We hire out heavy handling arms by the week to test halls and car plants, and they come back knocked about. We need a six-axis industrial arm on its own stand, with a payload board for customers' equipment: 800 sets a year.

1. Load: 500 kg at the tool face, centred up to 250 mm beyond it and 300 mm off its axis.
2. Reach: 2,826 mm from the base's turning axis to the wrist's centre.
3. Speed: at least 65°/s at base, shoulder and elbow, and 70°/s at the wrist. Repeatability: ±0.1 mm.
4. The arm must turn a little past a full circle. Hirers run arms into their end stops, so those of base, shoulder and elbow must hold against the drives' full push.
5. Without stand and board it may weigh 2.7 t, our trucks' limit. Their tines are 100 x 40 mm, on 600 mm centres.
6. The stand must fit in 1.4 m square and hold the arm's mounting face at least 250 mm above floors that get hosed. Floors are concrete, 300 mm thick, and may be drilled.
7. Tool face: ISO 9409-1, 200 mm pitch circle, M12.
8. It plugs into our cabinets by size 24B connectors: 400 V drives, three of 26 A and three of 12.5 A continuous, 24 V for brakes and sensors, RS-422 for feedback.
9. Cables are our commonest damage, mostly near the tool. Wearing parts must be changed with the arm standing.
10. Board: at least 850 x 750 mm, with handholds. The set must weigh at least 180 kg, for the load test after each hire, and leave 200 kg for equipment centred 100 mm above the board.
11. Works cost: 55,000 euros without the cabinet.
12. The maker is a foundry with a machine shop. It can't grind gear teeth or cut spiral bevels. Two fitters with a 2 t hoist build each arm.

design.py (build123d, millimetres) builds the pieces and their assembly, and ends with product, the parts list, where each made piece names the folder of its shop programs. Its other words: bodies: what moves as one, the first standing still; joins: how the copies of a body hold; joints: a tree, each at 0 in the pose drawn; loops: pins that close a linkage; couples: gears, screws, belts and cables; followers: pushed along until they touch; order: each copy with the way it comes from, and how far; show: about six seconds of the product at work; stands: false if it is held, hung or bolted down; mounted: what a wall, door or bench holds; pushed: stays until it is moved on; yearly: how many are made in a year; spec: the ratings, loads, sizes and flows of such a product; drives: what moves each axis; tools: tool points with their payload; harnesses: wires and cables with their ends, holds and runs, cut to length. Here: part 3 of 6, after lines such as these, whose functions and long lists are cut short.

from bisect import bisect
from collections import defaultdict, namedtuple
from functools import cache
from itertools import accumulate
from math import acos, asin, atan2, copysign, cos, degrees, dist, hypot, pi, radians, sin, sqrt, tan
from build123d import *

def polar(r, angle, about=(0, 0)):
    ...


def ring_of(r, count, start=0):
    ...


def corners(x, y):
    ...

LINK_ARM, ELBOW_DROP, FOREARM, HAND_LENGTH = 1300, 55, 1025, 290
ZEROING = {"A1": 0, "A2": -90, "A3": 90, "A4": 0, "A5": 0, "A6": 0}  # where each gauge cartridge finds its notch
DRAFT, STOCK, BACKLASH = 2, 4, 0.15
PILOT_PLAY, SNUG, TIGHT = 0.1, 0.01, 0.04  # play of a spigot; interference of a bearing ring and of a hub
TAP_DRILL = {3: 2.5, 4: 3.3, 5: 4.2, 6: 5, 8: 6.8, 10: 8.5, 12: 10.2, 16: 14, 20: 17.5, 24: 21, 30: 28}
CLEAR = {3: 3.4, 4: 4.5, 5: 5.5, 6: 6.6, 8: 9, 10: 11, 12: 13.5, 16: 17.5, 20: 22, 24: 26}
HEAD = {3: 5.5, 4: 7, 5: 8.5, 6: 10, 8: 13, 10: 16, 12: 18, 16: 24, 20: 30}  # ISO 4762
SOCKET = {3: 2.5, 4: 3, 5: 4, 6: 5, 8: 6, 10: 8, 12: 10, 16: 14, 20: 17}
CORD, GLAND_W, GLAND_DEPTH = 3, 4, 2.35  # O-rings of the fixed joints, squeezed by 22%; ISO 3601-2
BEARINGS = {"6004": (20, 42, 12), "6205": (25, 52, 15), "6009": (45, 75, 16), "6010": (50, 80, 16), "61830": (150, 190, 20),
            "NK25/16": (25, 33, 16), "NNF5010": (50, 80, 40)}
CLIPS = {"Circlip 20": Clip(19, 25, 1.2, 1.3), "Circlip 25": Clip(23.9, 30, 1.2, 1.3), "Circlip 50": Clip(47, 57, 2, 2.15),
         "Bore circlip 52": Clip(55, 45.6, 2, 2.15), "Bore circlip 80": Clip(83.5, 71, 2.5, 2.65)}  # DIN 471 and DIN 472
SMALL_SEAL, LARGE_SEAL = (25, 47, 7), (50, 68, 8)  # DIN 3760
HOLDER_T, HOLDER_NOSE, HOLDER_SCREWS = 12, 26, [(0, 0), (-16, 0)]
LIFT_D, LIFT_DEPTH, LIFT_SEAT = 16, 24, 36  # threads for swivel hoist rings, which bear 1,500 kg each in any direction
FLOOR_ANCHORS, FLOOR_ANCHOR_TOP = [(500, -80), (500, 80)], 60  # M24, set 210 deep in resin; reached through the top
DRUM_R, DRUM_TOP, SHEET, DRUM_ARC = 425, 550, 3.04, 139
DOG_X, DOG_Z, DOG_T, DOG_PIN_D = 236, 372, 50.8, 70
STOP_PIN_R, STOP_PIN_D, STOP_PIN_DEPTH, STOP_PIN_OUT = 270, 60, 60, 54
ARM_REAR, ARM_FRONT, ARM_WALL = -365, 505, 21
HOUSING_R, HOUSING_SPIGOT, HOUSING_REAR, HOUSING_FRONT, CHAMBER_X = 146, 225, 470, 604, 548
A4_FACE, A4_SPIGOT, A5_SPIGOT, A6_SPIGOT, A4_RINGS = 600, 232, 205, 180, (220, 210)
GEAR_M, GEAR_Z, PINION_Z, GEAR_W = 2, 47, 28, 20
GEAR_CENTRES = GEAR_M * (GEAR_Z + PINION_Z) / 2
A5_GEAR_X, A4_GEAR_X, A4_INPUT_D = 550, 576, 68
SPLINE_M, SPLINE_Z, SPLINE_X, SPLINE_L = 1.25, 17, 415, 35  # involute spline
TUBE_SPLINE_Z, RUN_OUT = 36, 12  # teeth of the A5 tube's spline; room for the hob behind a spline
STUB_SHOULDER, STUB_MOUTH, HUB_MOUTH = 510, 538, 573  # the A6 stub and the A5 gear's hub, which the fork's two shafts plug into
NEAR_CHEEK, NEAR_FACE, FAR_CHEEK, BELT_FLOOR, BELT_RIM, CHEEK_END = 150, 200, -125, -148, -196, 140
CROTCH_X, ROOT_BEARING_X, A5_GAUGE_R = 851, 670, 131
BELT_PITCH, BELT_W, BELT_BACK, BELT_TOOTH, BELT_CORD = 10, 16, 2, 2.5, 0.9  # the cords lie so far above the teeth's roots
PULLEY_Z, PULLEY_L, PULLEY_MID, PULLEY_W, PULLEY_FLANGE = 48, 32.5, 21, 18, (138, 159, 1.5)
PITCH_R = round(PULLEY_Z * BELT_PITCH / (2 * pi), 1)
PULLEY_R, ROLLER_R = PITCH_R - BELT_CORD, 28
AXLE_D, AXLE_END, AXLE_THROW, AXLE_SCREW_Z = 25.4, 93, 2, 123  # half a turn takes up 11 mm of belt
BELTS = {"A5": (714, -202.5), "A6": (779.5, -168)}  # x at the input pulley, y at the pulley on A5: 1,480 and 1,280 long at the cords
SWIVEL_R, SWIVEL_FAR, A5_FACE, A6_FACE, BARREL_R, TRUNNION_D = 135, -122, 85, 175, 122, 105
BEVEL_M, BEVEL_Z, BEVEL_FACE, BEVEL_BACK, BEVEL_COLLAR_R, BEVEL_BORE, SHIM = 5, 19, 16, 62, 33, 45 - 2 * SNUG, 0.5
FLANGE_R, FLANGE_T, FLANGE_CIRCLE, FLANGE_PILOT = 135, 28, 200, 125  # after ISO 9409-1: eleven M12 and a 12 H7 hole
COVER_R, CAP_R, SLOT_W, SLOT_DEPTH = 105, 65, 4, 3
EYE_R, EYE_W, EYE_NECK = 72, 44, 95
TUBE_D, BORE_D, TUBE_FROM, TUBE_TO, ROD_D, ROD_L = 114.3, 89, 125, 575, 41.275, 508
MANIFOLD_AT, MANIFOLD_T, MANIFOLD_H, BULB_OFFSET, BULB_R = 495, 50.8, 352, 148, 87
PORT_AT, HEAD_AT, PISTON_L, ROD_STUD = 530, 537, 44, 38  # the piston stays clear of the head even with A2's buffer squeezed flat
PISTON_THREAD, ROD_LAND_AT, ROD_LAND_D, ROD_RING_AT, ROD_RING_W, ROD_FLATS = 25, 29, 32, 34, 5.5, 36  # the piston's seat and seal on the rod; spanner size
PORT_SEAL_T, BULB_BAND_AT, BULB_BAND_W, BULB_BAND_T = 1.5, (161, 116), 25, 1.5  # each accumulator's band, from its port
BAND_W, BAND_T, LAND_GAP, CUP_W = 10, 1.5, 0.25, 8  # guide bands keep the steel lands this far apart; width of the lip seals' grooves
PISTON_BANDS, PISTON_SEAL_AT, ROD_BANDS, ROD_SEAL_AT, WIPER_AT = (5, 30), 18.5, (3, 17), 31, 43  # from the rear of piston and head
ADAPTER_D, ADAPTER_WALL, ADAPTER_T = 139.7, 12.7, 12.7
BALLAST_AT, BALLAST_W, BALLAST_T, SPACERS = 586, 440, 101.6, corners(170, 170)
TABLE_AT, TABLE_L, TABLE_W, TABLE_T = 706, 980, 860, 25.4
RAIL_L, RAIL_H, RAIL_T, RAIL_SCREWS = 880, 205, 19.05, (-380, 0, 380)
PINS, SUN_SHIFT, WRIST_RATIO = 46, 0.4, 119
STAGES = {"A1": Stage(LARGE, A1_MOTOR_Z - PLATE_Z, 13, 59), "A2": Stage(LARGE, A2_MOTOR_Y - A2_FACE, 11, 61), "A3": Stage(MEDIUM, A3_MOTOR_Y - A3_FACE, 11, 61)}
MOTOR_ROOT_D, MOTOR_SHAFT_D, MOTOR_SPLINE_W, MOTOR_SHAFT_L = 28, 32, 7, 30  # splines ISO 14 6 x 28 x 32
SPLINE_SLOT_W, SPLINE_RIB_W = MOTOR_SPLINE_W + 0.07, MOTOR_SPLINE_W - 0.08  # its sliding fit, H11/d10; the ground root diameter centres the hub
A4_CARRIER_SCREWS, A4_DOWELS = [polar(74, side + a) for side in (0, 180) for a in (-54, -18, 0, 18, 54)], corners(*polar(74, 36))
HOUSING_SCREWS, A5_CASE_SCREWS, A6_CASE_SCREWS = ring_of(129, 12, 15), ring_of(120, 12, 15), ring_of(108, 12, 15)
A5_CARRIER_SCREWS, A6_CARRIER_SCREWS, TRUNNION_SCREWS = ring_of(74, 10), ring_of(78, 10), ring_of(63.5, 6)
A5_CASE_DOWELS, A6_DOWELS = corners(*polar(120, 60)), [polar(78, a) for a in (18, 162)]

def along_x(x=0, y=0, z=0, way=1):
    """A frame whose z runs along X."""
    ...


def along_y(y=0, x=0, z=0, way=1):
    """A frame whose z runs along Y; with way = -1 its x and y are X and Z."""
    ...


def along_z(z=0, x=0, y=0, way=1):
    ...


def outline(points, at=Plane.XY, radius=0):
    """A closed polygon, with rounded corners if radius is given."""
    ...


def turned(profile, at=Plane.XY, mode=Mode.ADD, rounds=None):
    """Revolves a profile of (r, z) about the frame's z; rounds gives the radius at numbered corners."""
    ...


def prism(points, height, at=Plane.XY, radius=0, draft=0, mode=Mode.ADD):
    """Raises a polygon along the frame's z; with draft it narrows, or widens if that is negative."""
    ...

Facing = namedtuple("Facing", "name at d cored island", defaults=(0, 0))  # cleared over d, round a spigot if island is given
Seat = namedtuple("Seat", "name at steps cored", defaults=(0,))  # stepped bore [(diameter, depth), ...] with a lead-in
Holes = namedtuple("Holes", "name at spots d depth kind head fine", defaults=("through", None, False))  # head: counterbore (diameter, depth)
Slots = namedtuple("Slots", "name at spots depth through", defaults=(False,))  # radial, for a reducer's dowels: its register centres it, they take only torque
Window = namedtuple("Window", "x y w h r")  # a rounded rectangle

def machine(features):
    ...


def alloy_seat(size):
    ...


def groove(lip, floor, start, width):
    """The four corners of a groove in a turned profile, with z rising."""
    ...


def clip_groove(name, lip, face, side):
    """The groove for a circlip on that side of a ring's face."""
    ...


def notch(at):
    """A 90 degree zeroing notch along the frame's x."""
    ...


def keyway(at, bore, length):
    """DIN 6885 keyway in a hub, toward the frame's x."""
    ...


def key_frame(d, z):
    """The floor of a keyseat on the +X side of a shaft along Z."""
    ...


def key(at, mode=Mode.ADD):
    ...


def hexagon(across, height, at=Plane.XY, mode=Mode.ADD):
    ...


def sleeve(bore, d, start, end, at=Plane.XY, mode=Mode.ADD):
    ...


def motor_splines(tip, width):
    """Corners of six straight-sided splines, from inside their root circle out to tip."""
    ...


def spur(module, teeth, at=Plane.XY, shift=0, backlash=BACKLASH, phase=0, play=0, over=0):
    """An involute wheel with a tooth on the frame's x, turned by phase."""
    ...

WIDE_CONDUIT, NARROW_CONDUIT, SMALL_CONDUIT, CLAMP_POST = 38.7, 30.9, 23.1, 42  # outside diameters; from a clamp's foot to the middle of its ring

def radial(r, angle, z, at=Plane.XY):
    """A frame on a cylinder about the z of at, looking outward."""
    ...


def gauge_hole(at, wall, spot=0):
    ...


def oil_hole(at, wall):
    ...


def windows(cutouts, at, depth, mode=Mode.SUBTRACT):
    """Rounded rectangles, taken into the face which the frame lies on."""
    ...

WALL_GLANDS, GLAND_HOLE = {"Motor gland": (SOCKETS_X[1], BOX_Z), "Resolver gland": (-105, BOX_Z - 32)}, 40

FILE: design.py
# ---------------------------------------------------------------- input pinions of the main axes, from the motor's face
HUB_D, HUB_START, HUB_END, SHANK_D, SUN_W = 50, 5, 41, 40, 20
HUB_SPLINES = motor_splines(MOTOR_SHAFT_D / 2 + 0.1, SPLINE_SLOT_W)
CROSS_PIN_Z = 19  # the pin is tight in the hub and free in the motor's shaft: it holds the pinion on, and leaves the torque to the splines
PINION_CUTS = [Holes("cross pin", radial(HUB_D / 2, 180, CROSS_PIN_Z), [(0, 0)], 8, HUB_D, "ream through")]


def sun_start(axis):
    return STAGES[axis].reach - STAGES[axis].reducer.spigot_l - 1


def pinion_profile(axis):
    stage, teeth, root, floor = STAGES[axis], sun_start(axis), MOTOR_ROOT_D / 2, MOTOR_SHAFT_L + 5
    tip, neck = (stage.reducer.module * (stage.sun / 2 + more) for more in (1 + SUN_SHIFT, -1))
    bore = [(0, floor), (root, floor), (root, floor - 1), (root + 2.5, floor - 1), (root + 2.5, MOTOR_SHAFT_L), (root, MOTOR_SHAFT_L), (root, HUB_START, 0.8)]
    shank_r = max(SHANK_D / 2, round(tip) + 2)
    shank = [(HUB_D / 2, HUB_END, 1), (shank_r, HUB_END), (shank_r, teeth - 22, 1.5), (neck, teeth - 22)]
    if teeth < 2 * HUB_END:
        shank = [(HUB_D / 2, HUB_END, 5), (neck, HUB_END)]
    return [*bore, (HUB_D / 2, HUB_START, 1), *shank, (neck, teeth), (tip, teeth), (tip, teeth + SUN_W, 1), (0, teeth + SUN_W)]


def hobbed(wheel, start, width):
    """Cuts the gaps of a wheel's outline into the blank."""
    with BuildPart(mode=Mode.PRIVATE) as gaps:
        sleeve(0, 300, start, start + width)
        extrude(Pos(0, 0, start) * wheel, width, dir=(0, 0, 1), mode=Mode.SUBTRACT)
    add(gaps.part, mode=Mode.SUBTRACT)


def main_pinion(axis):
    with BuildPart() as part:
        turned(pinion_profile(axis))
        hobbed(spur(STAGES[axis].reducer.module, STAGES[axis].sun, shift=SUN_SHIFT, over=0.1), sun_start(axis), SUN_W)
        prism(HUB_SPLINES, MOTOR_SHAFT_L - HUB_START, along_z(HUB_START), mode=Mode.SUBTRACT)
        machine(PINION_CUTS)
    return part.part


def make_a1_pinion():
    return main_pinion("A1")


def make_a2_pinion():
    return main_pinion("A2")


def make_a3_pinion():
    return main_pinion("A3")


# ---------------------------------------------------------------- wrist input; z is the forearm's X
HOUSING_PILOT_R = (HOUSING_SPIGOT - PILOT_PLAY) / 2
SMALL_SEAT_R, HUB_SEAT_R, LARGE_SEAT_R = alloy_seat("6205") / 2, alloy_seat("6010") / 2, (BEARINGS["6009"][1] - SNUG) / 2
SEAL_BACK = 23  # from an input shaft's shoulder to the floor of its seal's seat
PINION_AXES = [(0, GEAR_CENTRES), (0, -GEAR_CENTRES)]  # A4, A5
HOUSING_PROFILE = [(SMALL_SEAT_R, HOUSING_REAR, 0.8), (HOUSING_PILOT_R, HOUSING_REAR, 1), (HOUSING_PILOT_R, ARM_FRONT), (HOUSING_R, ARM_FRONT, 1.5),
                   (HOUSING_R, 568, 1.5), (HOUSING_R - 4, 568), (HOUSING_R - 4, HOUSING_FRONT, 2), (A4_SPIGOT / 2, HOUSING_FRONT, 0.8), (A4_SPIGOT / 2, A4_FACE),
                   (54, A4_FACE, 1), (54, CHAMBER_X), (HUB_SEAT_R, CHAMBER_X, 0.8), (HUB_SEAT_R, CHAMBER_X - 32), (36, CHAMBER_X - 32), (36, STUB_SHOULDER),
                   (SMALL_SEAT_R, STUB_SHOULDER, 0.8), (SMALL_SEAT_R, STUB_SHOULDER - 15), (SMALL_SEAL[1] / 2, STUB_SHOULDER - 15, 0.5),
                   (SMALL_SEAL[1] / 2, STUB_SHOULDER - SEAL_BACK), (20, STUB_SHOULDER - SEAL_BACK), (20, HOUSING_REAR + 15), (SMALL_SEAT_R, HOUSING_REAR + 15)]
HOUSING_PLUGS, A4_HOLDER = [radial(HOUSING_R - 6, angle, 586) for angle in (270, 90)], radial(HOUSING_R - 6, 180, 594)
HOUSING_CUTS = [
    *[Seat("pinion room, bearing and seal seats", along_z(A4_FACE, *at),
           [(64, A4_FACE - CHAMBER_X), (2 * SMALL_SEAT_R, A4_FACE - CHAMBER_X + 15), (SMALL_SEAL[1], A4_FACE - CHAMBER_X + SEAL_BACK), (40, 86)]) for at in PINION_AXES],
    Holes("forearm screws", along_z(HOUSING_FRONT), HOUSING_SCREWS, CLEAR[10], HOUSING_FRONT - ARM_FRONT, head=(21, 61)),
    Holes("A4 carrier screws", along_z(A4_FACE), A4_CARRIER_SCREWS, 12, 28, "tap"),
    Slots("A4 carrier dowels", along_z(A4_FACE), A4_DOWELS, 22),
    *[Seat("rear bearing seat", along_z(HOUSING_REAR, *at, way=-1), [(2 * SMALL_SEAT_R, 15), (40, 46)]) for at in PINION_AXES],
    *[oil_hole(at, 36) for at in HOUSING_PLUGS],
    Facing("holder face", A4_HOLDER, 51),
    Holes("holder screws", A4_HOLDER, HOLDER_SCREWS, 6, 15, "tap"),
]


def make_input_housing():
    with BuildPart() as part:
        turned(HOUSING_PROFILE)
        machine(HOUSING_CUTS)
    return part.part


SPLINE_R, SPLINE_NECK = SPLINE_M * (SPLINE_Z / 2 + 1), 9
JOURNAL_R = (25 + SNUG) / 2  # 25 k5, for the ball bearings
# Its seat and the pulley over it close the needle bearing by 27 um; the track is ground so far under 25 that 18 to 31 um of play are left.
NEEDLE_R, TRACK_R = (33 - SNUG) / 2, 24.975 / 2
SPLINED_END = [(0, SPLINE_X), (SPLINE_R, SPLINE_X, 1), (SPLINE_R, SPLINE_X + SPLINE_L), (SPLINE_NECK, SPLINE_X + SPLINE_L), (SPLINE_NECK, 464), (JOURNAL_R, 464, 0.5)]
SHAFT_R, COLLAR_R, TUBE_BORE = 28.575 / 2, 57.15 / 2, 31.75  # bar and tube as drawn
SEAT_R, TUBE_R = 22.51, 25.005  # k6, for the bearings


def wrist_pinion_profile(teeth):
    tip = GEAR_M * (PINION_Z / 2 + 1)
    return [*SPLINED_END, *clip_groove("Circlip 25", JOURNAL_R, HOUSING_REAR, -1), (JOURNAL_R, CHAMBER_X), (16, CHAMBER_X), (16, teeth),
            (tip, teeth, 0.8), (tip, teeth + GEAR_W, 0.8), (0, teeth + GEAR_W)]


def splined(start=SPLINE_X, length=SPLINE_L, teeth=SPLINE_Z):
    hobbed(spur(SPLINE_M, teeth, backlash=0.05, over=0.1), start, length)


def spline_hole(teeth=SPLINE_Z, at=Plane.XY):
    return spur(SPLINE_M, teeth, at, backlash=-0.02, play=0.15)


def broached(start, end, teeth=SPLINE_Z):
    extrude(spline_hole(teeth, along_z(start)), end - start, dir=(0, 0, 1), mode=Mode.SUBTRACT)


def wrist_pinion(teeth):
    with BuildPart() as part:
        turned(wrist_pinion_profile(teeth))
        splined()
        hobbed(spur(GEAR_M, PINION_Z, over=0.1), teeth, GEAR_W)
    return part.part


def make_a4_pinion():
    return wrist_pinion(A4_GEAR_X)


def make_a5_pinion():
    return wrist_pinion(A5_GEAR_X)


SPLINE_BORE, SOCKET_L, HUB_SPLINE_L = 19, 20, 16
STUB_PROFILE = [*SPLINED_END, *clip_groove("Circlip 25", JOURNAL_R, HOUSING_REAR, -1), (JOURNAL_R, STUB_SHOULDER), (16.5, STUB_SHOULDER), (16.5, STUB_MOUTH, 0.5),
                (SPLINE_BORE / 2, STUB_MOUTH, 3), *groove(SPLINE_BORE / 2, 12.5, STUB_MOUTH - SOCKET_L - 3, 3)[::-1], (SPLINE_BORE / 2, STUB_SHOULDER + 4), (0, STUB_SHOULDER + 4)]


def make_a6_stub():
    with BuildPart() as part:
        turned(STUB_PROFILE)
        splined()
        broached(STUB_MOUTH - SOCKET_L, STUB_MOUTH)
    return part.part


GEAR_TIP, A4_GEAR_BORE, HUB_PILOT_R, HUB_REAR, HUB_RELIEF = GEAR_M * (GEAR_Z / 2 + 1), A4_INPUT_D - TIGHT, 20, STUB_SHOULDER + 1.5, HUB_MOUTH - HUB_SPLINE_L - 4
A4_GEAR_PROFILE = [(A4_GEAR_BORE / 2, -2, 0.8), (38, -2), (38, 0), (GEAR_TIP, 0, 0.8), (GEAR_TIP, GEAR_W, 0.8), (A4_GEAR_BORE / 2, GEAR_W, 0.8)]
A5_GEAR_PROFILE = [(HUB_PILOT_R, HUB_REAR, 0.5), (TUBE_R, HUB_REAR, 0.5), *clip_groove("Circlip 50", TUBE_R, CHAMBER_X - 32, -1), (TUBE_R, CHAMBER_X), (29, CHAMBER_X),
                   (29, A5_GEAR_X), (GEAR_TIP, A5_GEAR_X, 0.8), (GEAR_TIP, A5_GEAR_X + GEAR_W, 0.8), (29, A5_GEAR_X + GEAR_W), (29, HUB_MOUTH), (21.4, HUB_MOUTH, 2),
                   *groove(21.4, 24.5, HUB_RELIEF, 4)[:0:-1], (HUB_PILOT_R, HUB_RELIEF, 1)]


def make_a4_gear():
    with BuildPart() as part:
        turned(A4_GEAR_PROFILE)
        hobbed(spur(GEAR_M, GEAR_Z, over=0.1), 0, GEAR_W)
        keyway(along_z(-2), A4_GEAR_BORE, GEAR_W + 2)
    return part.part


def make_a5_gear():
    """Runs in two bearings of its own; the A5 tube slides into its hub, on a pilot and a spline."""
    with BuildPart() as part:
        turned(A5_GEAR_PROFILE)
        hobbed(spur(GEAR_M, GEAR_Z, over=0.1), A5_GEAR_X, GEAR_W)
        broached(HUB_MOUTH - HUB_SPLINE_L, HUB_MOUTH, TUBE_SPLINE_Z)
    return part.part


TUBE_END, INNER_END = BELTS["A5"][0] + PULLEY_MID, BELTS["A6"][0] + PULLEY_L - PULLEY_MID
HOLLOW_END, CROSS_END = (PULLEY_L - PULLEY_MID - BELTS[axis][1] for axis in ("A6", "A5"))
BEVEL_TOE, BEVEL_KEY, NEEDLE_SEAT, TRACK = 34, 48, 20, 24  # a needle bearing and its sealing ring share one seat
NOSE_BEARING_X, NOSE_SEAL = INNER_END - PULLEY_L - BEARINGS["6205"][2], (30, 37, 4)  # the sealing ring runs on the A6 shaft's collar
SHORT, CROSS_TIP, OUTER_BEARING = 0.5, -A5_FACE - 22, 128  # a shaft ends so far short of what its end screw clamps
PULLEY_SPLINE_L, TUBE_SPLINE_R = PULLEY_L - RUN_OUT - SHORT, SPLINE_M * (TUBE_SPLINE_Z / 2 + 1)


def plug_end(tip, length):
    return [(0, tip), (SPLINE_R, tip, 1.5), (SPLINE_R, tip + length), (SPLINE_NECK, tip + length), (SPLINE_NECK, tip + length + RUN_OUT + 4), (SHAFT_R, tip + length + RUN_OUT + 4)]


def pulley_end(r, start, end):
    """A bearing's journal, then the shoulder and the spline for a pulley."""
    return [(r, start), (r, end - PULLEY_L, 0.4), (SPLINE_NECK, end - PULLEY_L), (SPLINE_NECK, end - PULLEY_L + RUN_OUT), (SPLINE_R, end - PULLEY_L + RUN_OUT),
            (SPLINE_R, end - SHORT, 1), (0, end - SHORT)]


def hollow_end(end, seat_r, depth):
    return [(SEAT_R, end, 1), (seat_r, end, 0.5), (seat_r, end - depth), (TUBE_BORE / 2, end - depth)]


def end_thread(z, way=1):
    return Holes("end screw", along_z(z, way=way), [(0, 0)], 8, 20, "tap")


Shaft = namedtuple("Shaft", "profile keys splines cuts", defaults=((), (), ()))  # splines: start, length, teeth
TUBE_PILOT_R = HUB_PILOT_R - 0.015  # 40 f6, to slide into the A5 gear

A5_TUBE = Shaft([(TUBE_BORE / 2, STUB_MOUTH + 2, 1), (TUBE_PILOT_R, STUB_MOUTH + 2, 1), (TUBE_PILOT_R, HUB_MOUTH - 13), (TUBE_SPLINE_R, HUB_MOUTH - 13, 1),
                 *groove(TUBE_SPLINE_R, 20.5, HUB_MOUTH, RUN_OUT)[:3], (TUBE_R, HUB_MOUTH + RUN_OUT, 1), (TUBE_R, ROOT_BEARING_X - 5), (COLLAR_R, ROOT_BEARING_X - 5),
                 (COLLAR_R, ROOT_BEARING_X), (TUBE_R, ROOT_BEARING_X), *clip_groove("Circlip 50", TUBE_R, ROOT_BEARING_X + 16, 1), (TUBE_R, TUBE_END - PULLEY_L, 0.8),
                 (SEAT_R, TUBE_END - PULLEY_L), *hollow_end(TUBE_END, NOSE_SEAL[1] / 2, NOSE_SEAL[2])],
                [key_frame(45, TUBE_END - 18)], [(HUB_MOUTH - 13, 13, TUBE_SPLINE_Z)])
A6_COLLAR_R, A6_COLLAR_FROM = NOSE_SEAL[0] / 2, TUBE_END - 20
A6_SHAFT = Shaft([*plug_end(STUB_MOUTH - SOCKET_L, SOCKET_L), (SHAFT_R, A6_COLLAR_FROM - 2), (A6_COLLAR_R, A6_COLLAR_FROM), (A6_COLLAR_R, NOSE_BEARING_X, 0.4),
                  *pulley_end(JOURNAL_R, NOSE_BEARING_X, INNER_END)], cuts=[end_thread(INNER_END - SHORT)],
                 splines=[(STUB_MOUTH - SOCKET_L, SOCKET_L, SPLINE_Z), (INNER_END - PULLEY_L + RUN_OUT, PULLEY_SPLINE_L, SPLINE_Z)])
CROSS_SHAFT = Shaft([*plug_end(CROSS_TIP, SPLINE_L), (SHAFT_R, HOLLOW_END - TRACK), *pulley_end(TRACK_R, HOLLOW_END - TRACK, CROSS_END)],
                    cuts=[end_thread(CROSS_TIP, -1), end_thread(CROSS_END - SHORT)],
                    splines=[(CROSS_TIP, SPLINE_L, SPLINE_Z), (CROSS_END - PULLEY_L + RUN_OUT, PULLEY_SPLINE_L, SPLINE_Z)])  # z is -Y
BEVEL_SHAFT = Shaft([(TUBE_BORE / 2, BEVEL_TOE, 1), (SEAT_R, BEVEL_TOE, 1), (SEAT_R, BEVEL_BACK + 16), (TUBE_R, BEVEL_BACK + 16), (TUBE_R, OUTER_BEARING, 0.5),
                     (SEAT_R, OUTER_BEARING), *hollow_end(HOLLOW_END, NEEDLE_R, NEEDLE_SEAT)], [key_frame(45, BEVEL_KEY), key_frame(45, HOLLOW_END - 15)])


def wrist_shaft(shaft):
    with BuildPart() as part:
        turned(shaft.profile)
        for at in shaft.keys:
            key(at, Mode.SUBTRACT)
        for spline in shaft.splines:
            splined(*spline)
        machine(shaft.cuts)
    return part.part


def make_a5_tube():
    return wrist_shaft(A5_TUBE)


def make_a6_shaft():
    return wrist_shaft(A6_SHAFT)


def make_cross_shaft():
    return wrist_shaft(CROSS_SHAFT)


def make_bevel_shaft():
    return wrist_shaft(BEVEL_SHAFT)


PULLEY_TEETH_FROM, PULLEY_BORE = PULLEY_MID - PULLEY_W / 2, 2 * SEAT_R - 3 * SNUG
GROOVE_FLOOR, GROOVE_FLANK, GROOVE_CORNER = 5.5, 25, 1.6  # AT10; an end mill rounds the corners more than a hob would
KEYED_HUB_R, SPLINED_HUB_R, RECESS_D, RECESS_DEPTH = 34, 16, 128, 12  # 8 mm of hub stand over a keyway's corners
LIP_W, LIP_T = 0.8, 0.5  # the edge of each flange's seat is rolled over it
Pulley = namedtuple("Pulley", "bore profile recess")


def pulley_blank(bore, hub, nose=()):
    """A pulley's turned profile, from its hub's end, and the recess that lightens it."""
    step_r, teeth_to, web = (PULLEY_FLANGE[0] + 2 * TIGHT) / 2, PULLEY_TEETH_FROM + PULLEY_W, 2 * PULLEY_MID - PULLEY_L
    profile = [*(nose or [(bore / 2, 0, 0.5), (hub, 0)]), (hub, web), (step_r, web, 0.3), (step_r, PULLEY_TEETH_FROM),
               (PULLEY_R, PULLEY_TEETH_FROM), (PULLEY_R, teeth_to), (step_r, teeth_to), (step_r, PULLEY_L, 0.3), (bore / 2, PULLEY_L, 0.5)]
    return Pulley(bore, profile, Facing("recess", along_z(PULLEY_L - RECESS_DEPTH), RECESS_D, island=2 * hub))


NOSE_SEAT_R, NOSE_FLOOR, NOSE_END = BEARINGS["6205"][1] / 2 - SNUG, TUBE_END - NOSE_BEARING_X, -30
PULLEY_NOSE = [(PULLEY_BORE / 2, NOSE_FLOOR), (NOSE_SEAT_R, NOSE_FLOOR), *reversed(clip_groove("Bore circlip 52", NOSE_SEAT_R, NOSE_FLOOR - BEARINGS["6205"][2], -1)),
               (NOSE_SEAT_R, NOSE_END, 0.8), (KEYED_HUB_R, NOSE_END, 1)]
TUBE_PULLEY, BEVEL_PULLEY = pulley_blank(PULLEY_BORE, KEYED_HUB_R, PULLEY_NOSE), pulley_blank(PULLEY_BORE, KEYED_HUB_R)
SHAFT_PULLEY = pulley_blank(SPLINE_BORE, SPLINED_HUB_R)


def pulley_groove(less=0, height=5):
    """Corners of the groove that lies on X, counter-clockwise; less takes its floor and flanks in by so much."""
    floor, flank = PULLEY_R - BELT_TOOTH, radians(GROOVE_FLANK)
    half = [(floor + up, GROOVE_FLOOR / 2 + up * tan(flank) - less / cos(flank)) for up in (height, less)]
    return [*half, *((x, -y) for x, y in reversed(half))]


def pulley(blank, rolled):
    turned(blank.profile)
    if rolled:
        bore, _, thick = PULLEY_FLANGE
        for side in (1, -1):
            face = along_z(PULLEY_MID + side * (PULLEY_W / 2 + thick), way=side)
            sleeve(bore - 2 * LIP_W, bore + 2 * LIP_W, LIP_T, thick, face, Mode.SUBTRACT)
            sleeve(bore - 2 * LIP_W, bore + 2 * LIP_W, 0, LIP_T, face)
    machine([blank.recess])
    with BuildSketch(along_z(PULLEY_TEETH_FROM)) as grooves:
        one_groove = outline(pulley_groove(height=8), radius=GROOVE_CORNER)
        with PolarLocations(0, PULLEY_Z, 180 / PULLEY_Z):
            add(one_groove)
    extrude(grooves.sketch, PULLEY_W, dir=(0, 0, 1), mode=Mode.SUBTRACT)


def keyed_pulley(blank, rolled):
    with BuildPart() as part:
        pulley(blank, rolled)
        keyway(along_z(NOSE_FLOOR), PULLEY_BORE, PULLEY_L - NOSE_FLOOR)
    return part.part


def make_tube_pulley(rolled=True):
    """Its nose holds the bearing that locates the A6 shaft, whose end is thus left free for the belts."""
    return keyed_pulley(TUBE_PULLEY, rolled)


def make_bevel_pulley(rolled=True):
    return keyed_pulley(BEVEL_PULLEY, rolled)


def make_shaft_pulley(rolled=True):
    with BuildPart() as part:
        pulley(SHAFT_PULLEY, rolled)
        broached(0, PULLEY_L)
    return part.part


ROLLER_SEAT_R, AXLE_R = (BEARINGS["6004"][1] - 2 * SNUG) / 2, (BEARINGS["6004"][0] + SNUG) / 2
ROLLER_PROFILE = [(19, -14, 0.5), (ROLLER_R + 5, -14, 0.5), *groove(ROLLER_R + 5, ROLLER_R, -PULLEY_W / 2, PULLEY_W), (ROLLER_R + 5, 12, 0.5),
                  (ROLLER_SEAT_R, 12, 0.5), (ROLLER_SEAT_R, -12), (19, -12)]
AXLE_HALF = [(AXLE_D / 2, PITCH_R - 12), (AXLE_R, PITCH_R - 12), *clip_groove("Circlip 20", AXLE_R, PITCH_R + 12, 1), (AXLE_R, AXLE_END, 0.5), (0, AXLE_END)]
AXLE_PROFILE = [*((r, -z, *edge) for r, z, *edge in reversed(AXLE_HALF)), *AXLE_HALF]
AXLE_CUTS = [Holes("clamp screw", along_z(AXLE_END), [(AXLE_THROW, 0)], 10, 18, "tap"), Holes("pivot pin", along_z(-AXLE_END, way=-1), [(AXLE_THROW, 0)], 10.1, 19, "blind"),
             Holes("tommy bar", radial(AXLE_D / 2, 135, 0), [(0, 0)], 8, AXLE_D)]


def plain(profile, cuts=()):
    with BuildPart() as part:
        turned(profile)
        machine(cuts)
    return part.part


def make_belt_roller():
    return plain(ROLLER_PROFILE)


def make_roller_axle():
    """Its screw and its pin lie off the rollers' seats: turned by a tommy bar, it tightens the belt, and the screw clamps it."""
    return plain(AXLE_PROFILE, AXLE_CUTS)


TRUNNION_END, TRUNNION_RING, TRUNNION_R, TRUNNION_SEAL = 151, 110, (TRUNNION_D - PILOT_PLAY) / 2, 117  # z is -Y
TRUNNION_PROFILE = [(LARGE_SEAT_R, BEVEL_BACK, 0.8), (TRUNNION_R, BEVEL_BACK, 1), *groove(TRUNNION_R, TRUNNION_D / 2 - GLAND_DEPTH, TRUNNION_RING - GLAND_W / 2, GLAND_W),
                    (TRUNNION_R, -SWIVEL_FAR), (75 + SNUG, -SWIVEL_FAR, 1), (75 + SNUG, -BELT_FLOOR), (80, -BELT_FLOOR), (80, TRUNNION_END, 0.5),
                    (LARGE_SEAT_R, TRUNNION_END, 0.8), (LARGE_SEAT_R, OUTER_BEARING - 0.3), (LARGE_SEAL[1] / 2, OUTER_BEARING - 0.3, 0.5), (LARGE_SEAL[1] / 2, TRUNNION_SEAL),
                    (31, TRUNNION_SEAL), (31, BEVEL_BACK + 16), (LARGE_SEAT_R, BEVEL_BACK + 16)]
TRUNNION_CUTS = [Holes("screws", along_z(TRUNNION_END), TRUNNION_SCREWS, CLEAR[8], TRUNNION_END + SWIVEL_FAR, head=(14, 9))]


def make_trunnion():
    return plain(TRUNNION_PROFILE, TRUNNION_CUTS)


CONE = BEVEL_M * BEVEL_Z / sqrt(2)  # from the apex to the pitch circle of a mitre pair; also the radius of its back cone


def on_cone(along, up, across=0):
    """A point so far along the pitch cone, and so far above it."""
    return Vector((along + up) / sqrt(2), across, (along - up) / sqrt(2))


def bevel_flank():
    """Half a gap at the heel, as (across, height above the pitch cone), from the root up: an involute on the back cone."""
    pressure = radians(20)
    base, root, top = CONE * cos(pressure), CONE - 1.25 * BEVEL_M, CONE + 1.15 * BEVEL_M

    def point(r):
        roll = acos(min(base / r, 1))
        half = (pi * BEVEL_M / 2 + 2 * BACKLASH) / (2 * CONE) - tan(pressure) + pressure + tan(roll) - roll
        return r * sin(half), r * cos(half) - CONE

    fillet_r, (across, up) = base - root, point(base)
    return [*(polar(fillet_r, a, (across - fillet_r, up)) for a in (-90, -67.5, -45, -22.5)), *(point(base + (top - base) * k / 6) for k in range(7))]


def bevel_profile():
    toe = 1 - BEVEL_FACE / CONE
    rim = [on_cone(CONE * toe, -1.5 * BEVEL_M), on_cone(CONE * toe, BEVEL_M * toe), on_cone(CONE, BEVEL_M), on_cone(CONE, -2.2 * BEVEL_M)]
    front, tip, heel, back = ((round(p.X, 2), round(p.Z, 2)) for p in rim)
    return [(BEVEL_BORE / 2, front[1], 0.8), front, (tip[0] - 0.5, tip[1]), tip, heel, back, (BEVEL_COLLAR_R, back[1]), (BEVEL_COLLAR_R, BEVEL_BACK - SHIM),
            (BEVEL_BORE / 2, BEVEL_BACK - SHIM, 0.8)]


def make_bevel_gear():
    def gap(share):
        right, left = ([on_cone(CONE, up, side * across) * share for across, up in bevel_flank()] for side in (1, -1))
        return Wire([Edge.make_line(left[0], right[0]), Edge.make_three_point_arc(*right[:5:2]), Edge.make_spline(right[4:]), Edge.make_line(right[-1], left[-1]),
                     Edge.make_spline(left[:3:-1]), Edge.make_three_point_arc(*left[4::-2])])

    with BuildPart() as part:
        turned(bevel_profile())
        with PolarLocations(0, BEVEL_Z, 180 / BEVEL_Z):
            add(Solid.make_loft([gap(0.55), gap(1.05)], ruled=True), mode=Mode.SUBTRACT)
        keyway(along_z(30), BEVEL_BORE, 40)
    return part.part


A5_COVER_PROFILE = [(25.25, 0, 0.5), (COVER_R - 0.2, 0, 0.8), (COVER_R - 0.2, 10, 1), (CAP_R + 1, 10, 1), (CAP_R + 1, 5), (25.25, 5, 0.5)]
CAP_PROFILE = [(0, -68), (10, -68, 1.5), (10, -53), (8, -53), (8, -47), (24.9, -47, 1), (24.9, 5), (CAP_R, 5, 0.5), (CAP_R, 13, 1.5), (0, 13)]


def make_a5_cover():
    return plain(A5_COVER_PROFILE)


def make_a5_cap():
    with BuildPart() as part:
        turned(CAP_PROFILE)
        prism(corners(SLOT_W / 2, CAP_R + 1), SLOT_DEPTH, along_z(13, way=-1), mode=Mode.SUBTRACT)
    return part.part


CARRIER_R = 95
FLANGE_PROFILE = [(0, -FLANGE_T), (CARRIER_R, -FLANGE_T), (CARRIER_R, -55, 1), (110, -55, 1), (110, -26), (FLANGE_R, -26, 3), (FLANGE_R, 0, 2),
                  (FLANGE_PILOT / 2, 0, 1), (FLANGE_PILOT / 2, -8), (0, -8)]
FLANGE_HOLES = ring_of(FLANGE_CIRCLE / 2, 12)
FLANGE_CUTS = [Holes("carrier screws", Plane.XY, A6_CARRIER_SCREWS, CLEAR[12], FLANGE_T, head=(20, 13)),
               Slots("carrier dowels", Plane.XY, A6_DOWELS, FLANGE_T, through=True),
               Holes("tool screws", Plane.XY, FLANGE_HOLES[1:], 12, 20, "tap"), Holes("locating hole", Plane.XY, FLANGE_HOLES[:1], 12, 16, "ream")]
A6_HOLDER = radial(BARREL_R - 2, 180, 47)  # on the A6 reducer's case
FLANGE_NOTCH = radial(110, 180 - ZEROING["A6"], A6_FACE + A6_HOLDER.origin.Z + HOLDER_NOSE - HAND_LENGTH)
HOLDER = Window(7, 0, 62, 20, 6)
HOLDER_CUTS = [Holes("screws", along_z(HOLDER_T), HOLDER_SCREWS, 6.2, HOLDER_T), gauge_hole(along_z(HOLDER_T, HOLDER_NOSE), HOLDER_T)]


def make_tool_flange():
    with BuildPart() as part:
        turned(FLANGE_PROFILE)
        machine(FLANGE_CUTS)
        notch(FLANGE_NOTCH)
    return part.part


def make_gauge_holder():
    """Carries the gauge cartridge of A1, A4 or A6 across the joint."""
    with BuildPart() as part:
        windows([HOLDER], along_z(HOLDER_T), HOLDER_T, Mode.ADD)
        machine(HOLDER_CUTS)
    return part.part


CORE_PLUG_PROFILE = [(0, -10), (50.045, -10, 1), (50.045, 0), (61, 0), (61, 3, 1), (0, 3)]
POST_L = 255
POST_PROFILE = [(0, -26), (8, -26, 1.2), (8, -4), (6.5, -4), (6.5, 0), (15.875, 0, 0.5), (15.875, POST_L, 2), (0, POST_L)]
POST_CLAMP = radial(11, 180, POST_L - 22)
POST_CUTS = [Holes("conduit clamp", POST_CLAMP, [(0, 0)], 10, 27, "tap through", (24, 0))]


def make_core_plug():
    return plain(CORE_PLUG_PROFILE)


def make_cable_post():
    return plain(POST_PROFILE, POST_CUTS)


# ---------------------------------------------------------------- counterbalance
ABUTMENT_R = 27.5
PIN_JOURNAL = [(ABUTMENT_R, 15), (25.005, 15), (25.005, 54.8, 1), (0, 54.8)]  # 50 k5; the shanks are u6
PIN_PROFILE = [(0, -60), (30.045, -60, 1), (30.045, 0), (35, 0, 0.5), (35, 10, 0.5), (ABUTMENT_R, 10), *PIN_JOURNAL]
PIN_CUTS = [Holes("retainer screw", along_z(54.8), [(0, 0)], 12, 26, "tap")]
DOG_FROM, DOG_PIN_END = 12, 63  # the collar holds the dog clear of the base's cast rib
DOG_PIN_PROFILE = [(0, -60), (DOG_PIN_D / 2 + TIGHT, -60, 1), (DOG_PIN_D / 2 + TIGHT, 2), (40, 2, 0.5), (40, DOG_FROM, 0.5), (DOG_PIN_D / 2, DOG_FROM),
                   (DOG_PIN_D / 2, DOG_PIN_END, 1), (0, DOG_PIN_END)]
DOG_PIN_CUTS = [PIN_CUTS[0]._replace(at=along_z(DOG_PIN_END))]
STOP_PIN_PROFILE = [(0, -STOP_PIN_DEPTH), (STOP_PIN_D / 2 + TIGHT, -STOP_PIN_DEPTH, 1.5), (STOP_PIN_D / 2 + TIGHT, STOP_PIN_OUT, 2), (0, STOP_PIN_OUT)]
RETAINER_PROFILE = [(6.75, 0), (ABUTMENT_R, 0), (ABUTMENT_R, 1), (42, 1, 0.5), (42, 8, 1.5), (6.75, 8)]
EYE_NECK_W = 64
EYE_NIPPLE = radial(EYE_R, 55, 0)  # feeds the groove in the bearing's outer ring
EYE_SET_SCREW, PISTON_SET_SCREW = along_y(-EYE_NECK_W / 2, EYE_NECK - 14, way=-1), radial(BORE_D / 2 - BAND_T, 90, PISTON_BANDS[0] + BAND_W / 2)
EYE_CUTS = [Seat("bearing seat", along_z(20), [(80 - 3 * SNUG, 40), (73, EYE_W)]), Holes("stud", along_x(EYE_NECK), [(0, 0)], 30, 42, "tap"),
            Holes("grease way", EYE_NIPPLE, [(0, 0)], 5, 33), Holes("grease nipple", EYE_NIPPLE, [(0, 0)], 6, 9, "tap"),
            Holes("set screw", EYE_SET_SCREW, [(0, 0)], 8, EYE_NECK_W / 2 - 13, "tap through")]
THREAD_R, RING_ROOT, SPIGOT_R, PISTON_R, GLAND_R = 47.5, 41.25, (BORE_D - PILOT_PLAY) / 2, BORE_D / 2 - LAND_GAP, ROD_D / 2 + LAND_GAP
PISTON_SEAL_R, ROD_SEAL_R, WIPER_R, BASE_AT, BREATHERS = 38.1, 25.4, 24.6, TUBE_FROM - 10, [(0, 37), (0, -37)]
TUBE_PROFILE = [(THREAD_R, TUBE_FROM), (TUBE_D / 2, TUBE_FROM, 1), (TUBE_D / 2, TUBE_TO, 1), (THREAD_R, TUBE_TO), (THREAD_R, TUBE_TO - 20), (48, TUBE_TO - 20),
                (48, TUBE_TO - 25), (BORE_D / 2, TUBE_TO - 25, 1), (BORE_D / 2, TUBE_FROM + 25, 1), (48, TUBE_FROM + 25), (48, TUBE_FROM + 20), (THREAD_R, TUBE_FROM + 20)]
TUBE_CUTS = [Holes("oil port", radial(TUBE_D / 2, angle, PORT_AT), [(0, 0)], 8, 14) for angle in (0, 180)]
CYLINDER_BASE_PROFILE = [(0, EYE_NECK - ROD_STUD), (15, EYE_NECK - ROD_STUD, 1.5), (15, BASE_AT - 4), (13.5, BASE_AT - 4), (13.5, BASE_AT), (56.5, BASE_AT, 2),
                         (56.5, TUBE_FROM, 0.5), (46, TUBE_FROM), (46, TUBE_FROM + 5), (THREAD_R, TUBE_FROM + 5), (THREAD_R, TUBE_FROM + 22, 1.5), (0, TUBE_FROM + 22)]
CYLINDER_BASE_CUTS = [Holes("air ways and spanner holes", along_z(BASE_AT, way=-1), BREATHERS, TAP_DRILL[8], 32), Holes("breathers", along_z(BASE_AT, way=-1), BREATHERS, 8, 9, "tap")]
GLAND_GROOVES = [*(p for z in ROD_BANDS for p in groove(GLAND_R, ROD_D / 2 + BAND_T, HEAD_AT + z, BAND_W)), *groove(GLAND_R, ROD_SEAL_R, HEAD_AT + ROD_SEAL_AT, CUP_W),
                 *groove(GLAND_R, WIPER_R, HEAD_AT + WIPER_AT, 5)]
CYLINDER_HEAD_PROFILE = [(GLAND_R, HEAD_AT, 1), (SPIGOT_R, HEAD_AT, 1), *groove(SPIGOT_R, RING_ROOT, HEAD_AT + 3.5, 6.5), (SPIGOT_R, TUBE_TO - 22), (THREAD_R, TUBE_TO - 22, 1.5),
                         (THREAD_R, TUBE_TO - 5), (46, TUBE_TO - 5), (46, TUBE_TO), (56.5, TUBE_TO, 0.5), (56.5, TUBE_TO + 12, 2), (GLAND_R, TUBE_TO + 12, 0.5),
                         *reversed(GLAND_GROOVES)]
CYLINDER_HEAD_CUTS = [Holes("spanner holes", along_z(TUBE_TO + 12), [(0, 36), (0, -36)], 6, 8, "blind")]
PISTON_PROFILE = [(15, 0), (PISTON_R, 0, 1), *groove(PISTON_R, BORE_D / 2 - BAND_T, PISTON_BANDS[0], BAND_W), *groove(PISTON_R, PISTON_SEAL_R, PISTON_SEAL_AT, CUP_W),
                  *groove(PISTON_R, BORE_D / 2 - BAND_T, PISTON_BANDS[1], BAND_W), (PISTON_R, PISTON_L, 1), (ROD_LAND_D / 2, PISTON_L, 0.5),
                  *reversed(groove(ROD_LAND_D / 2, ROD_LAND_D / 2 + GLAND_DEPTH, ROD_RING_AT, ROD_RING_W)), (ROD_LAND_D / 2, PISTON_THREAD), (15, PISTON_THREAD)]
PISTON_CUTS = [Holes("spanner holes", along_z(way=-1), ring_of(28, 2), 10, 12, "blind"), Holes("set screw", PISTON_SET_SCREW, [(0, 0)], 8, 30, "tap through")]
ROD_LAND_R = (ROD_LAND_D - 0.05) / 2
ROD_PROFILE = [(0, 0), (15, 0, 1.5), (15, PISTON_THREAD), (13.5, PISTON_THREAD), (13.5, ROD_LAND_AT), (15, ROD_LAND_AT), (ROD_LAND_R, ROD_LAND_AT + 2.5), (ROD_LAND_R, PISTON_L),
               (ROD_D / 2, PISTON_L, 0.5), (ROD_D / 2, ROD_L - ROD_STUD, 1.5), (13.5, ROD_L - ROD_STUD), (13.5, ROD_L - 33), (15, ROD_L - 33), (15, ROD_L, 1.5), (0, ROD_L)]
ROD_FLAT, ROD_FLAT_SIDES = Window(0, 0, 20, 44, 6), [radial(ROD_D / 2, angle, ROD_L - ROD_STUD - 15) for angle in (0, 180)]  # they stay 13 mm outside the wiper
MANIFOLD_W, MANIFOLD_R, GALLERY = 56, 74, PORT_AT - MANIFOLD_AT
GALLERY_ENDS = [along_x(side * MANIFOLD_H / 2, 0, GALLERY, side) for side in (1, -1)]
SERVICE_PORTS = [along_y(MANIFOLD_W / 2, side * 105, GALLERY) for side in (1, -1)]
MANIFOLD_CUTS = [Seat("tube seat", along_z(way=-1), [(TUBE_D + 0.2, MANIFOLD_T)]),
                 Holes("accumulator ports", along_z(way=-1), [(BULB_OFFSET, 0), (-BULB_OFFSET, 0)], 20, 24, "tap", (50, PORT_SEAL_T), True),
                 Holes("oil ways", along_z(way=-1), [(BULB_OFFSET, 0), (-BULB_OFFSET, 0)], 12, GALLERY, "flat"),
                 *[Holes("gallery", at, [(0, 0)], 14.5, 122) for at in GALLERY_ENDS], *[Holes("gallery plug", at, [(0, 0)], 16, 14, "tap", fine=True) for at in GALLERY_ENDS],
                 *[Holes("service port", at, [(0, 0)], 12, 20, "tap", (26, PORT_SEAL_T), True) for at in SERVICE_PORTS]]


def eye_outline(at=Plane.XY):
    with BuildSketch(at, mode=Mode.PRIVATE) as sketch:
        Circle(EYE_R)
        Rectangle(EYE_NECK, EYE_NECK_W, align=(Align.MIN, Align.CENTER))
        fillet(sketch.vertices().group_by(Axis.X)[-2], 14)
        fillet(sketch.vertices().group_by(Axis.X)[-1], 3)
    return sketch.sketch


def manifold_outline(at=Plane.XY):
    with BuildSketch(at, mode=Mode.PRIVATE) as sketch:
        Circle(MANIFOLD_R)
        RectangleRounded(MANIFOLD_H, MANIFOLD_W, 6)
        fillet(sketch.vertices().filter_by(lambda v: abs(v.X) < MANIFOLD_R), 14)
    return sketch.sketch


def make_balancer_eye():
    with BuildPart() as part:
        extrude(eye_outline(along_z(20)), -EYE_W)
        machine(EYE_CUTS)
    return part.part


def make_manifold():
    with BuildPart() as part:
        extrude(manifold_outline(), MANIFOLD_T)
        machine(MANIFOLD_CUTS)
    return part.part


def make_balancer_pin():
    return plain(PIN_PROFILE, PIN_CUTS)


def make_dog_pin():
    return plain(DOG_PIN_PROFILE, DOG_PIN_CUTS)


def make_stop_pin():
    return plain(STOP_PIN_PROFILE)


def make_pin_retainer():
    return plain(RETAINER_PROFILE)


def make_cylinder_tube():
    return plain(TUBE_PROFILE, TUBE_CUTS)


def make_cylinder_base():
    return plain(CYLINDER_BASE_PROFILE, CYLINDER_BASE_CUTS)


def make_cylinder_head():
    return plain(CYLINDER_HEAD_PROFILE, CYLINDER_HEAD_CUTS)


def make_piston():
    return plain(PISTON_PROFILE, PISTON_CUTS)


def make_piston_rod():
    with BuildPart() as part:
        turned(ROD_PROFILE)
        for at in ROD_FLAT_SIDES:
            windows([ROD_FLAT], at, (ROD_D - ROD_FLATS) / 2)
    return part.part


# ---------------------------------------------------------------- adapter and payload board; z points away from the robot
ADAPTER_R, ADAPTER_L = 132, BALLAST_AT - HAND_LENGTH - 2 * ADAPTER_T
ADAPTER_CUTS = [Holes("screws", along_z(ADAPTER_T), FLANGE_HOLES[1:], CLEAR[12], ADAPTER_T),
                Holes("locating hole", along_z(ADAPTER_T), FLANGE_HOLES[:1], 12, ADAPTER_T, "ream through")]
BALLAST_SCREWS = FLANGE_HOLES[1::2]
BALLAST_CUTS = [Holes("adapter screws", along_z(way=-1), BALLAST_SCREWS, 12, 22, "tap"), Holes("board screws", along_z(BALLAST_T), SPACERS, 16, 30, "tap")]
SPACER_PROFILE = [(8.75, 0), (25, 0, 1), (25, TABLE_AT - BALLAST_AT - BALLAST_T, 1), (8.75, TABLE_AT - BALLAST_AT - BALLAST_T)]
TABLE_SLOTS = [Window(side * x, y, w, h, 18) for side in (1, -1) for x, y, w, h in (
    (425, -300, 56, 190), (425, 0, 56, 190), (425, 190, 56, 60), (300, -255, 56, 150), (300, 0, 56, 150), (300, 255, 56, 150), (110, -300, 130, 70), (110, 300, 130, 70))]
TABLE_HOLES = [(side * x, y) for side in (1, -1) for x in (245, 362, 470) for y in (-380, -130, 130, 380)]
TABLE_CUTS = [Holes("rail screws", along_y(side * TABLE_W / 2, 0, TABLE_T / 2, side), [(x, 0) for x in RAIL_SCREWS], 10, 24, "tap") for side in (1, -1)]
RAIL_WINDOWS = [Window(96 * k, 112, 72, 136, 14) for k in range(-4, 5)]


def make_adapter_flange(cuts=ADAPTER_CUTS):
    with BuildPart() as part:
        sleeve(90, 2 * ADAPTER_R, 0, ADAPTER_T)
        machine(cuts)
    return part.part


def make_adapter_tube():
    with BuildPart() as part:
        sleeve(ADAPTER_D - 2 * ADAPTER_WALL, ADAPTER_D, 0, ADAPTER_L)
    return part.part


def make_ballast_block(cuts=BALLAST_CUTS):
    with BuildPart() as part:
        prism(corners(BALLAST_W / 2, BALLAST_W / 2), BALLAST_T, radius=3)
        machine(cuts)
    return part.part


def make_board_spacer():
    return plain(SPACER_PROFILE)


def make_payload_board(cuts=TABLE_CUTS):
    with BuildPart() as part:
        prism(corners(TABLE_L / 2, TABLE_W / 2), TABLE_T, radius=4)
        windows(TABLE_SLOTS, along_z(TABLE_T), TABLE_T)
        machine(cuts)
    return part.part


TABLE_CUTS += [Holes("spacer screws", along_z(TABLE_T), SPACERS, CLEAR[16], TABLE_T), Holes("fixture holes", along_z(TABLE_T), TABLE_HOLES, 16.5, TABLE_T)]
RAIL_CUTS = [Holes("screws", along_z(RAIL_T), [(x, TABLE_T / 2) for x in RAIL_SCREWS], CLEAR[10], RAIL_T)]


def make_hand_rail(cuts=RAIL_CUTS):
    with BuildPart() as part:
        windows([Window(0, RAIL_H / 2, RAIL_L, RAIL_H, 8)], along_z(RAIL_T), RAIL_T, Mode.ADD)
        windows(RAIL_WINDOWS, along_z(RAIL_T), RAIL_T)
        machine(cuts)
    return part.part


# ---------------------------------------------------------------- standard parts
def shank(d, length):
    turned([(0, -length), (d / 2, -length, min(0.6, 0.12 * d)), (d / 2, 0), (0, 0)])


def make_cap_screw(d, length):
    with BuildPart() as part:
        shank(d, length)
        turned([(0, 0), (HEAD[d] / 2, 0), (HEAD[d] / 2, d, 0.09 * d), (0, d)])
        hexagon(SOCKET[d], d, along_z(0.45 * d), Mode.SUBTRACT)
    return part.part


def make_button_screw():
    with BuildPart() as part:
        shank(6, 12)
        turned([(0, 0), (5.25, 0), (5.25, 0.5), (4.75, 1.3), (2.2, 3.3), (0, 3.3)])
        hexagon(4, 3, along_z(1.3), Mode.SUBTRACT)
    return part.part


def make_set_screw():
    with BuildPart() as part:
        shank(8, 16)
        hexagon(4, 5, along_z(way=-1), Mode.SUBTRACT)
    return part.part


def hex_head(across, height, bore=0):
    hexagon(across, height)
    turned([(bore / 2, 0), (across / 2, 0), (across * 0.6, 0.06 * across), (across * 0.6, height - 0.06 * across), (across / 2, height), (bore / 2, height)],
           mode=Mode.INTERSECT)


def make_foundation_bolt():
    with BuildPart() as part:
        hex_head(36, 15)
        shank(24, 70)
    return part.part


def make_nut(d, across, height):
    with BuildPart() as part:
        hex_head(across, height, d)
    return part.part


def make_stud(d, length):
    with BuildPart() as part:
        shank(d, length)
    return part.part


def make_floor_anchor():
    return make_stud(24, FLOOR_ANCHOR_TOP)  # its length in the concrete is left off


def make_ring(bore, d, width):
    with BuildPart() as part:
        sleeve(bore, d, 0, width)
    return part.part


def make_dowel(d, length):  # at its nominal size: the m6 that makes it tight, and any pulling thread, are left off
    return plain([(0, 0), (d / 2, 0, d / 10), (d / 2, length, d / 10), (0, length)])


def make_bearing_ring(size, inner, balls=False):
    """Where a bearing alone holds a wheel in place, its balls are drawn, as one band on the inner ring."""
    bore, outside, width = BEARINGS[size]
    race = bore / 2 + 0.16 * (outside - bore)
    seat, play = (bore / 2, 0) if inner else (outside / 2, 0.05)
    band = groove(race + play, race + 0.18 * (outside - bore) + play, width / 4 - play, width / 2 + 2 * play) if balls else []
    return plain([(seat, 0), (race + play, 0), *band, (race + play, width), (seat, width)])


def make_o_ring(bore, cord):
    with BuildPart() as part:
        Torus((bore + cord) / 2, cord / 2)
    return part.part


def make_key():
    with BuildPart() as part:
        key(Plane.XY)
    return part.part


def make_circlip(name):
    clip = CLIPS[name]
    width = (clip.rim - clip.groove) / 2  # at its back; it tapers to half of this at the eyes
    eye, eyes_at = 0.6 * abs(width), clip.groove / 2 + 0.65 * width
    with BuildPart() as part:
        with BuildSketch():
            for (d, x), mode in zip(sorted([(clip.groove, 0), (clip.rim - width / 2, -width / 4)], reverse=True), (Mode.ADD, Mode.SUBTRACT)):
                with Locations((x, 0)):
                    Circle(d / 2, mode=mode)
            Rectangle(clip.groove, 3, align=(Align.MIN, Align.CENTER), mode=Mode.SUBTRACT)
            with Locations(*((sqrt(eyes_at ** 2 - (eye + 1.6) ** 2), side * (eye + 1.6)) for side in (1, -1))):
                Circle(eye)
                Circle(eye / 2, mode=Mode.SUBTRACT)
        extrude(amount=clip.thick)
    return part.part


def make_shaft_seal(shaft, seat, width):
    return make_ring(shaft - 0.6, seat + 0.2, width)


def make_cup_seal(inner, outer, width):
    """A U-ring between these radii; its lips open toward +z, and are drawn into both faces."""
    middle = (inner + outer) / 2
    return plain([(inner, 0), (outer, 0), (outer + 0.4, width), (middle + 1, width), (middle, width / 2), (middle - 1, width), (inner - 0.4, width)])


def make_grease_nipple():
    with BuildPart() as part:
        shank(6, 5.5)
        hexagon(7, 3)
        turned([(0, 3), (2.2, 3), (2.2, 6), (3.25, 7.5), (2.2, 10), (0, 10)])
    return part.part


def make_breather():
    with BuildPart() as part:
        shank(8, 6)
        hexagon(12, 4)
        turned([(0, 4), (5, 4), (5, 7, 1), (0, 7)])
    return part.part


def make_gland(bundle):
    return plain([(bundle / 2, -SHEET - 8), (GLAND_HOLE / 2 + 0.4, -SHEET - 8, 2), (GLAND_HOLE / 2 + 0.4, 0), (25, 0), (25, 3, 1), (bundle / 2, 3)])


def make_taper_plug():
    with BuildPart() as part:
        shank(16, 10)
        hexagon(8, 5, along_z(way=-1), Mode.SUBTRACT)
    return part.part

def make_screw_plug():
    with BuildPart() as part:
        shank(16, 12)
        turned([(0, 0), (10.5, 0), (10.5, 3, 0.5), (0, 3)])
        hexagon(8, 8, along_z(-4.5), Mode.SUBTRACT)
    return part.part


def make_thread_plug():
    with BuildPart() as part:
        shank(LIFT_D, 16)
        turned([(0, 0), (16, 0), (16, 5, 1.5), (0, 5)])
        hexagon(8, 8, along_z(-2), Mode.SUBTRACT)
    return part.part


def make_vent_plug():
    with BuildPart() as part:
        add(make_screw_plug())
        sleeve(0, 5, -4.5, -3.5)  # the relief valve's cap
    return part.part


def make_buffer(d, height):
    with BuildPart() as part:
        shank(10, 14)
        turned([(0, 0), (d / 2, 0), (d / 2, height), (0, height)], rounds={2: 5})
    return part.part


def make_gauge_cartridge(reach):
    """A spring holds its feeler 1 mm off the other link; the zeroing probe pushes it down into the notch."""
    with BuildPart() as part:
        shank(10, 14)
        turned([(0, 1 - reach), (2, 1 - reach, 1.8), (2, 0), (10, 0), (10, 6, 1), (0, 6)])
        hexagon(13, 13)
    return part.part


def make_conduit_clamp(d):
    with BuildPart() as part:
        shank(10, 14)
        sleeve(0, 20, 0, CLAMP_POST - d / 2 - 2)
        sleeve(d, d + 14, -12, 12, along_x(0, 0, CLAMP_POST))
    return part.part


def make_accumulator():
    with BuildPart() as part:
        shank(20, 15)
        hexagon(41, 22)
        with BuildSketch(Plane.XZ) as shell:
            with BuildLine():
                Polyline((24, 30), (24, 22), (0, 22), (0, 304), (13, 304), (13, 286), (30, 286), (30, 276))
                Spline((30, 276), (70, 243), (BULB_R, 192), tangents=((1, -0.35), (0, -1)))
                Polyline((BULB_R, 192), (BULB_R - 1.5, 190), (BULB_R, 188), (BULB_R, 114), (BULB_R - 1.5, 112), (BULB_R, 110))
                Spline((BULB_R, 110), (68, 60), (24, 30), tangents=((0, -1), (-1, -0.3)))
            make_face()
        revolve(axis=Axis.Z)
        turned([(0, -15), (5, -15), (5, 44), (BULB_R - 10, 44), (BULB_R - 10, 262), (0, 262)], mode=Mode.SUBTRACT, rounds={3: 68, 4: 68})
    return part.part
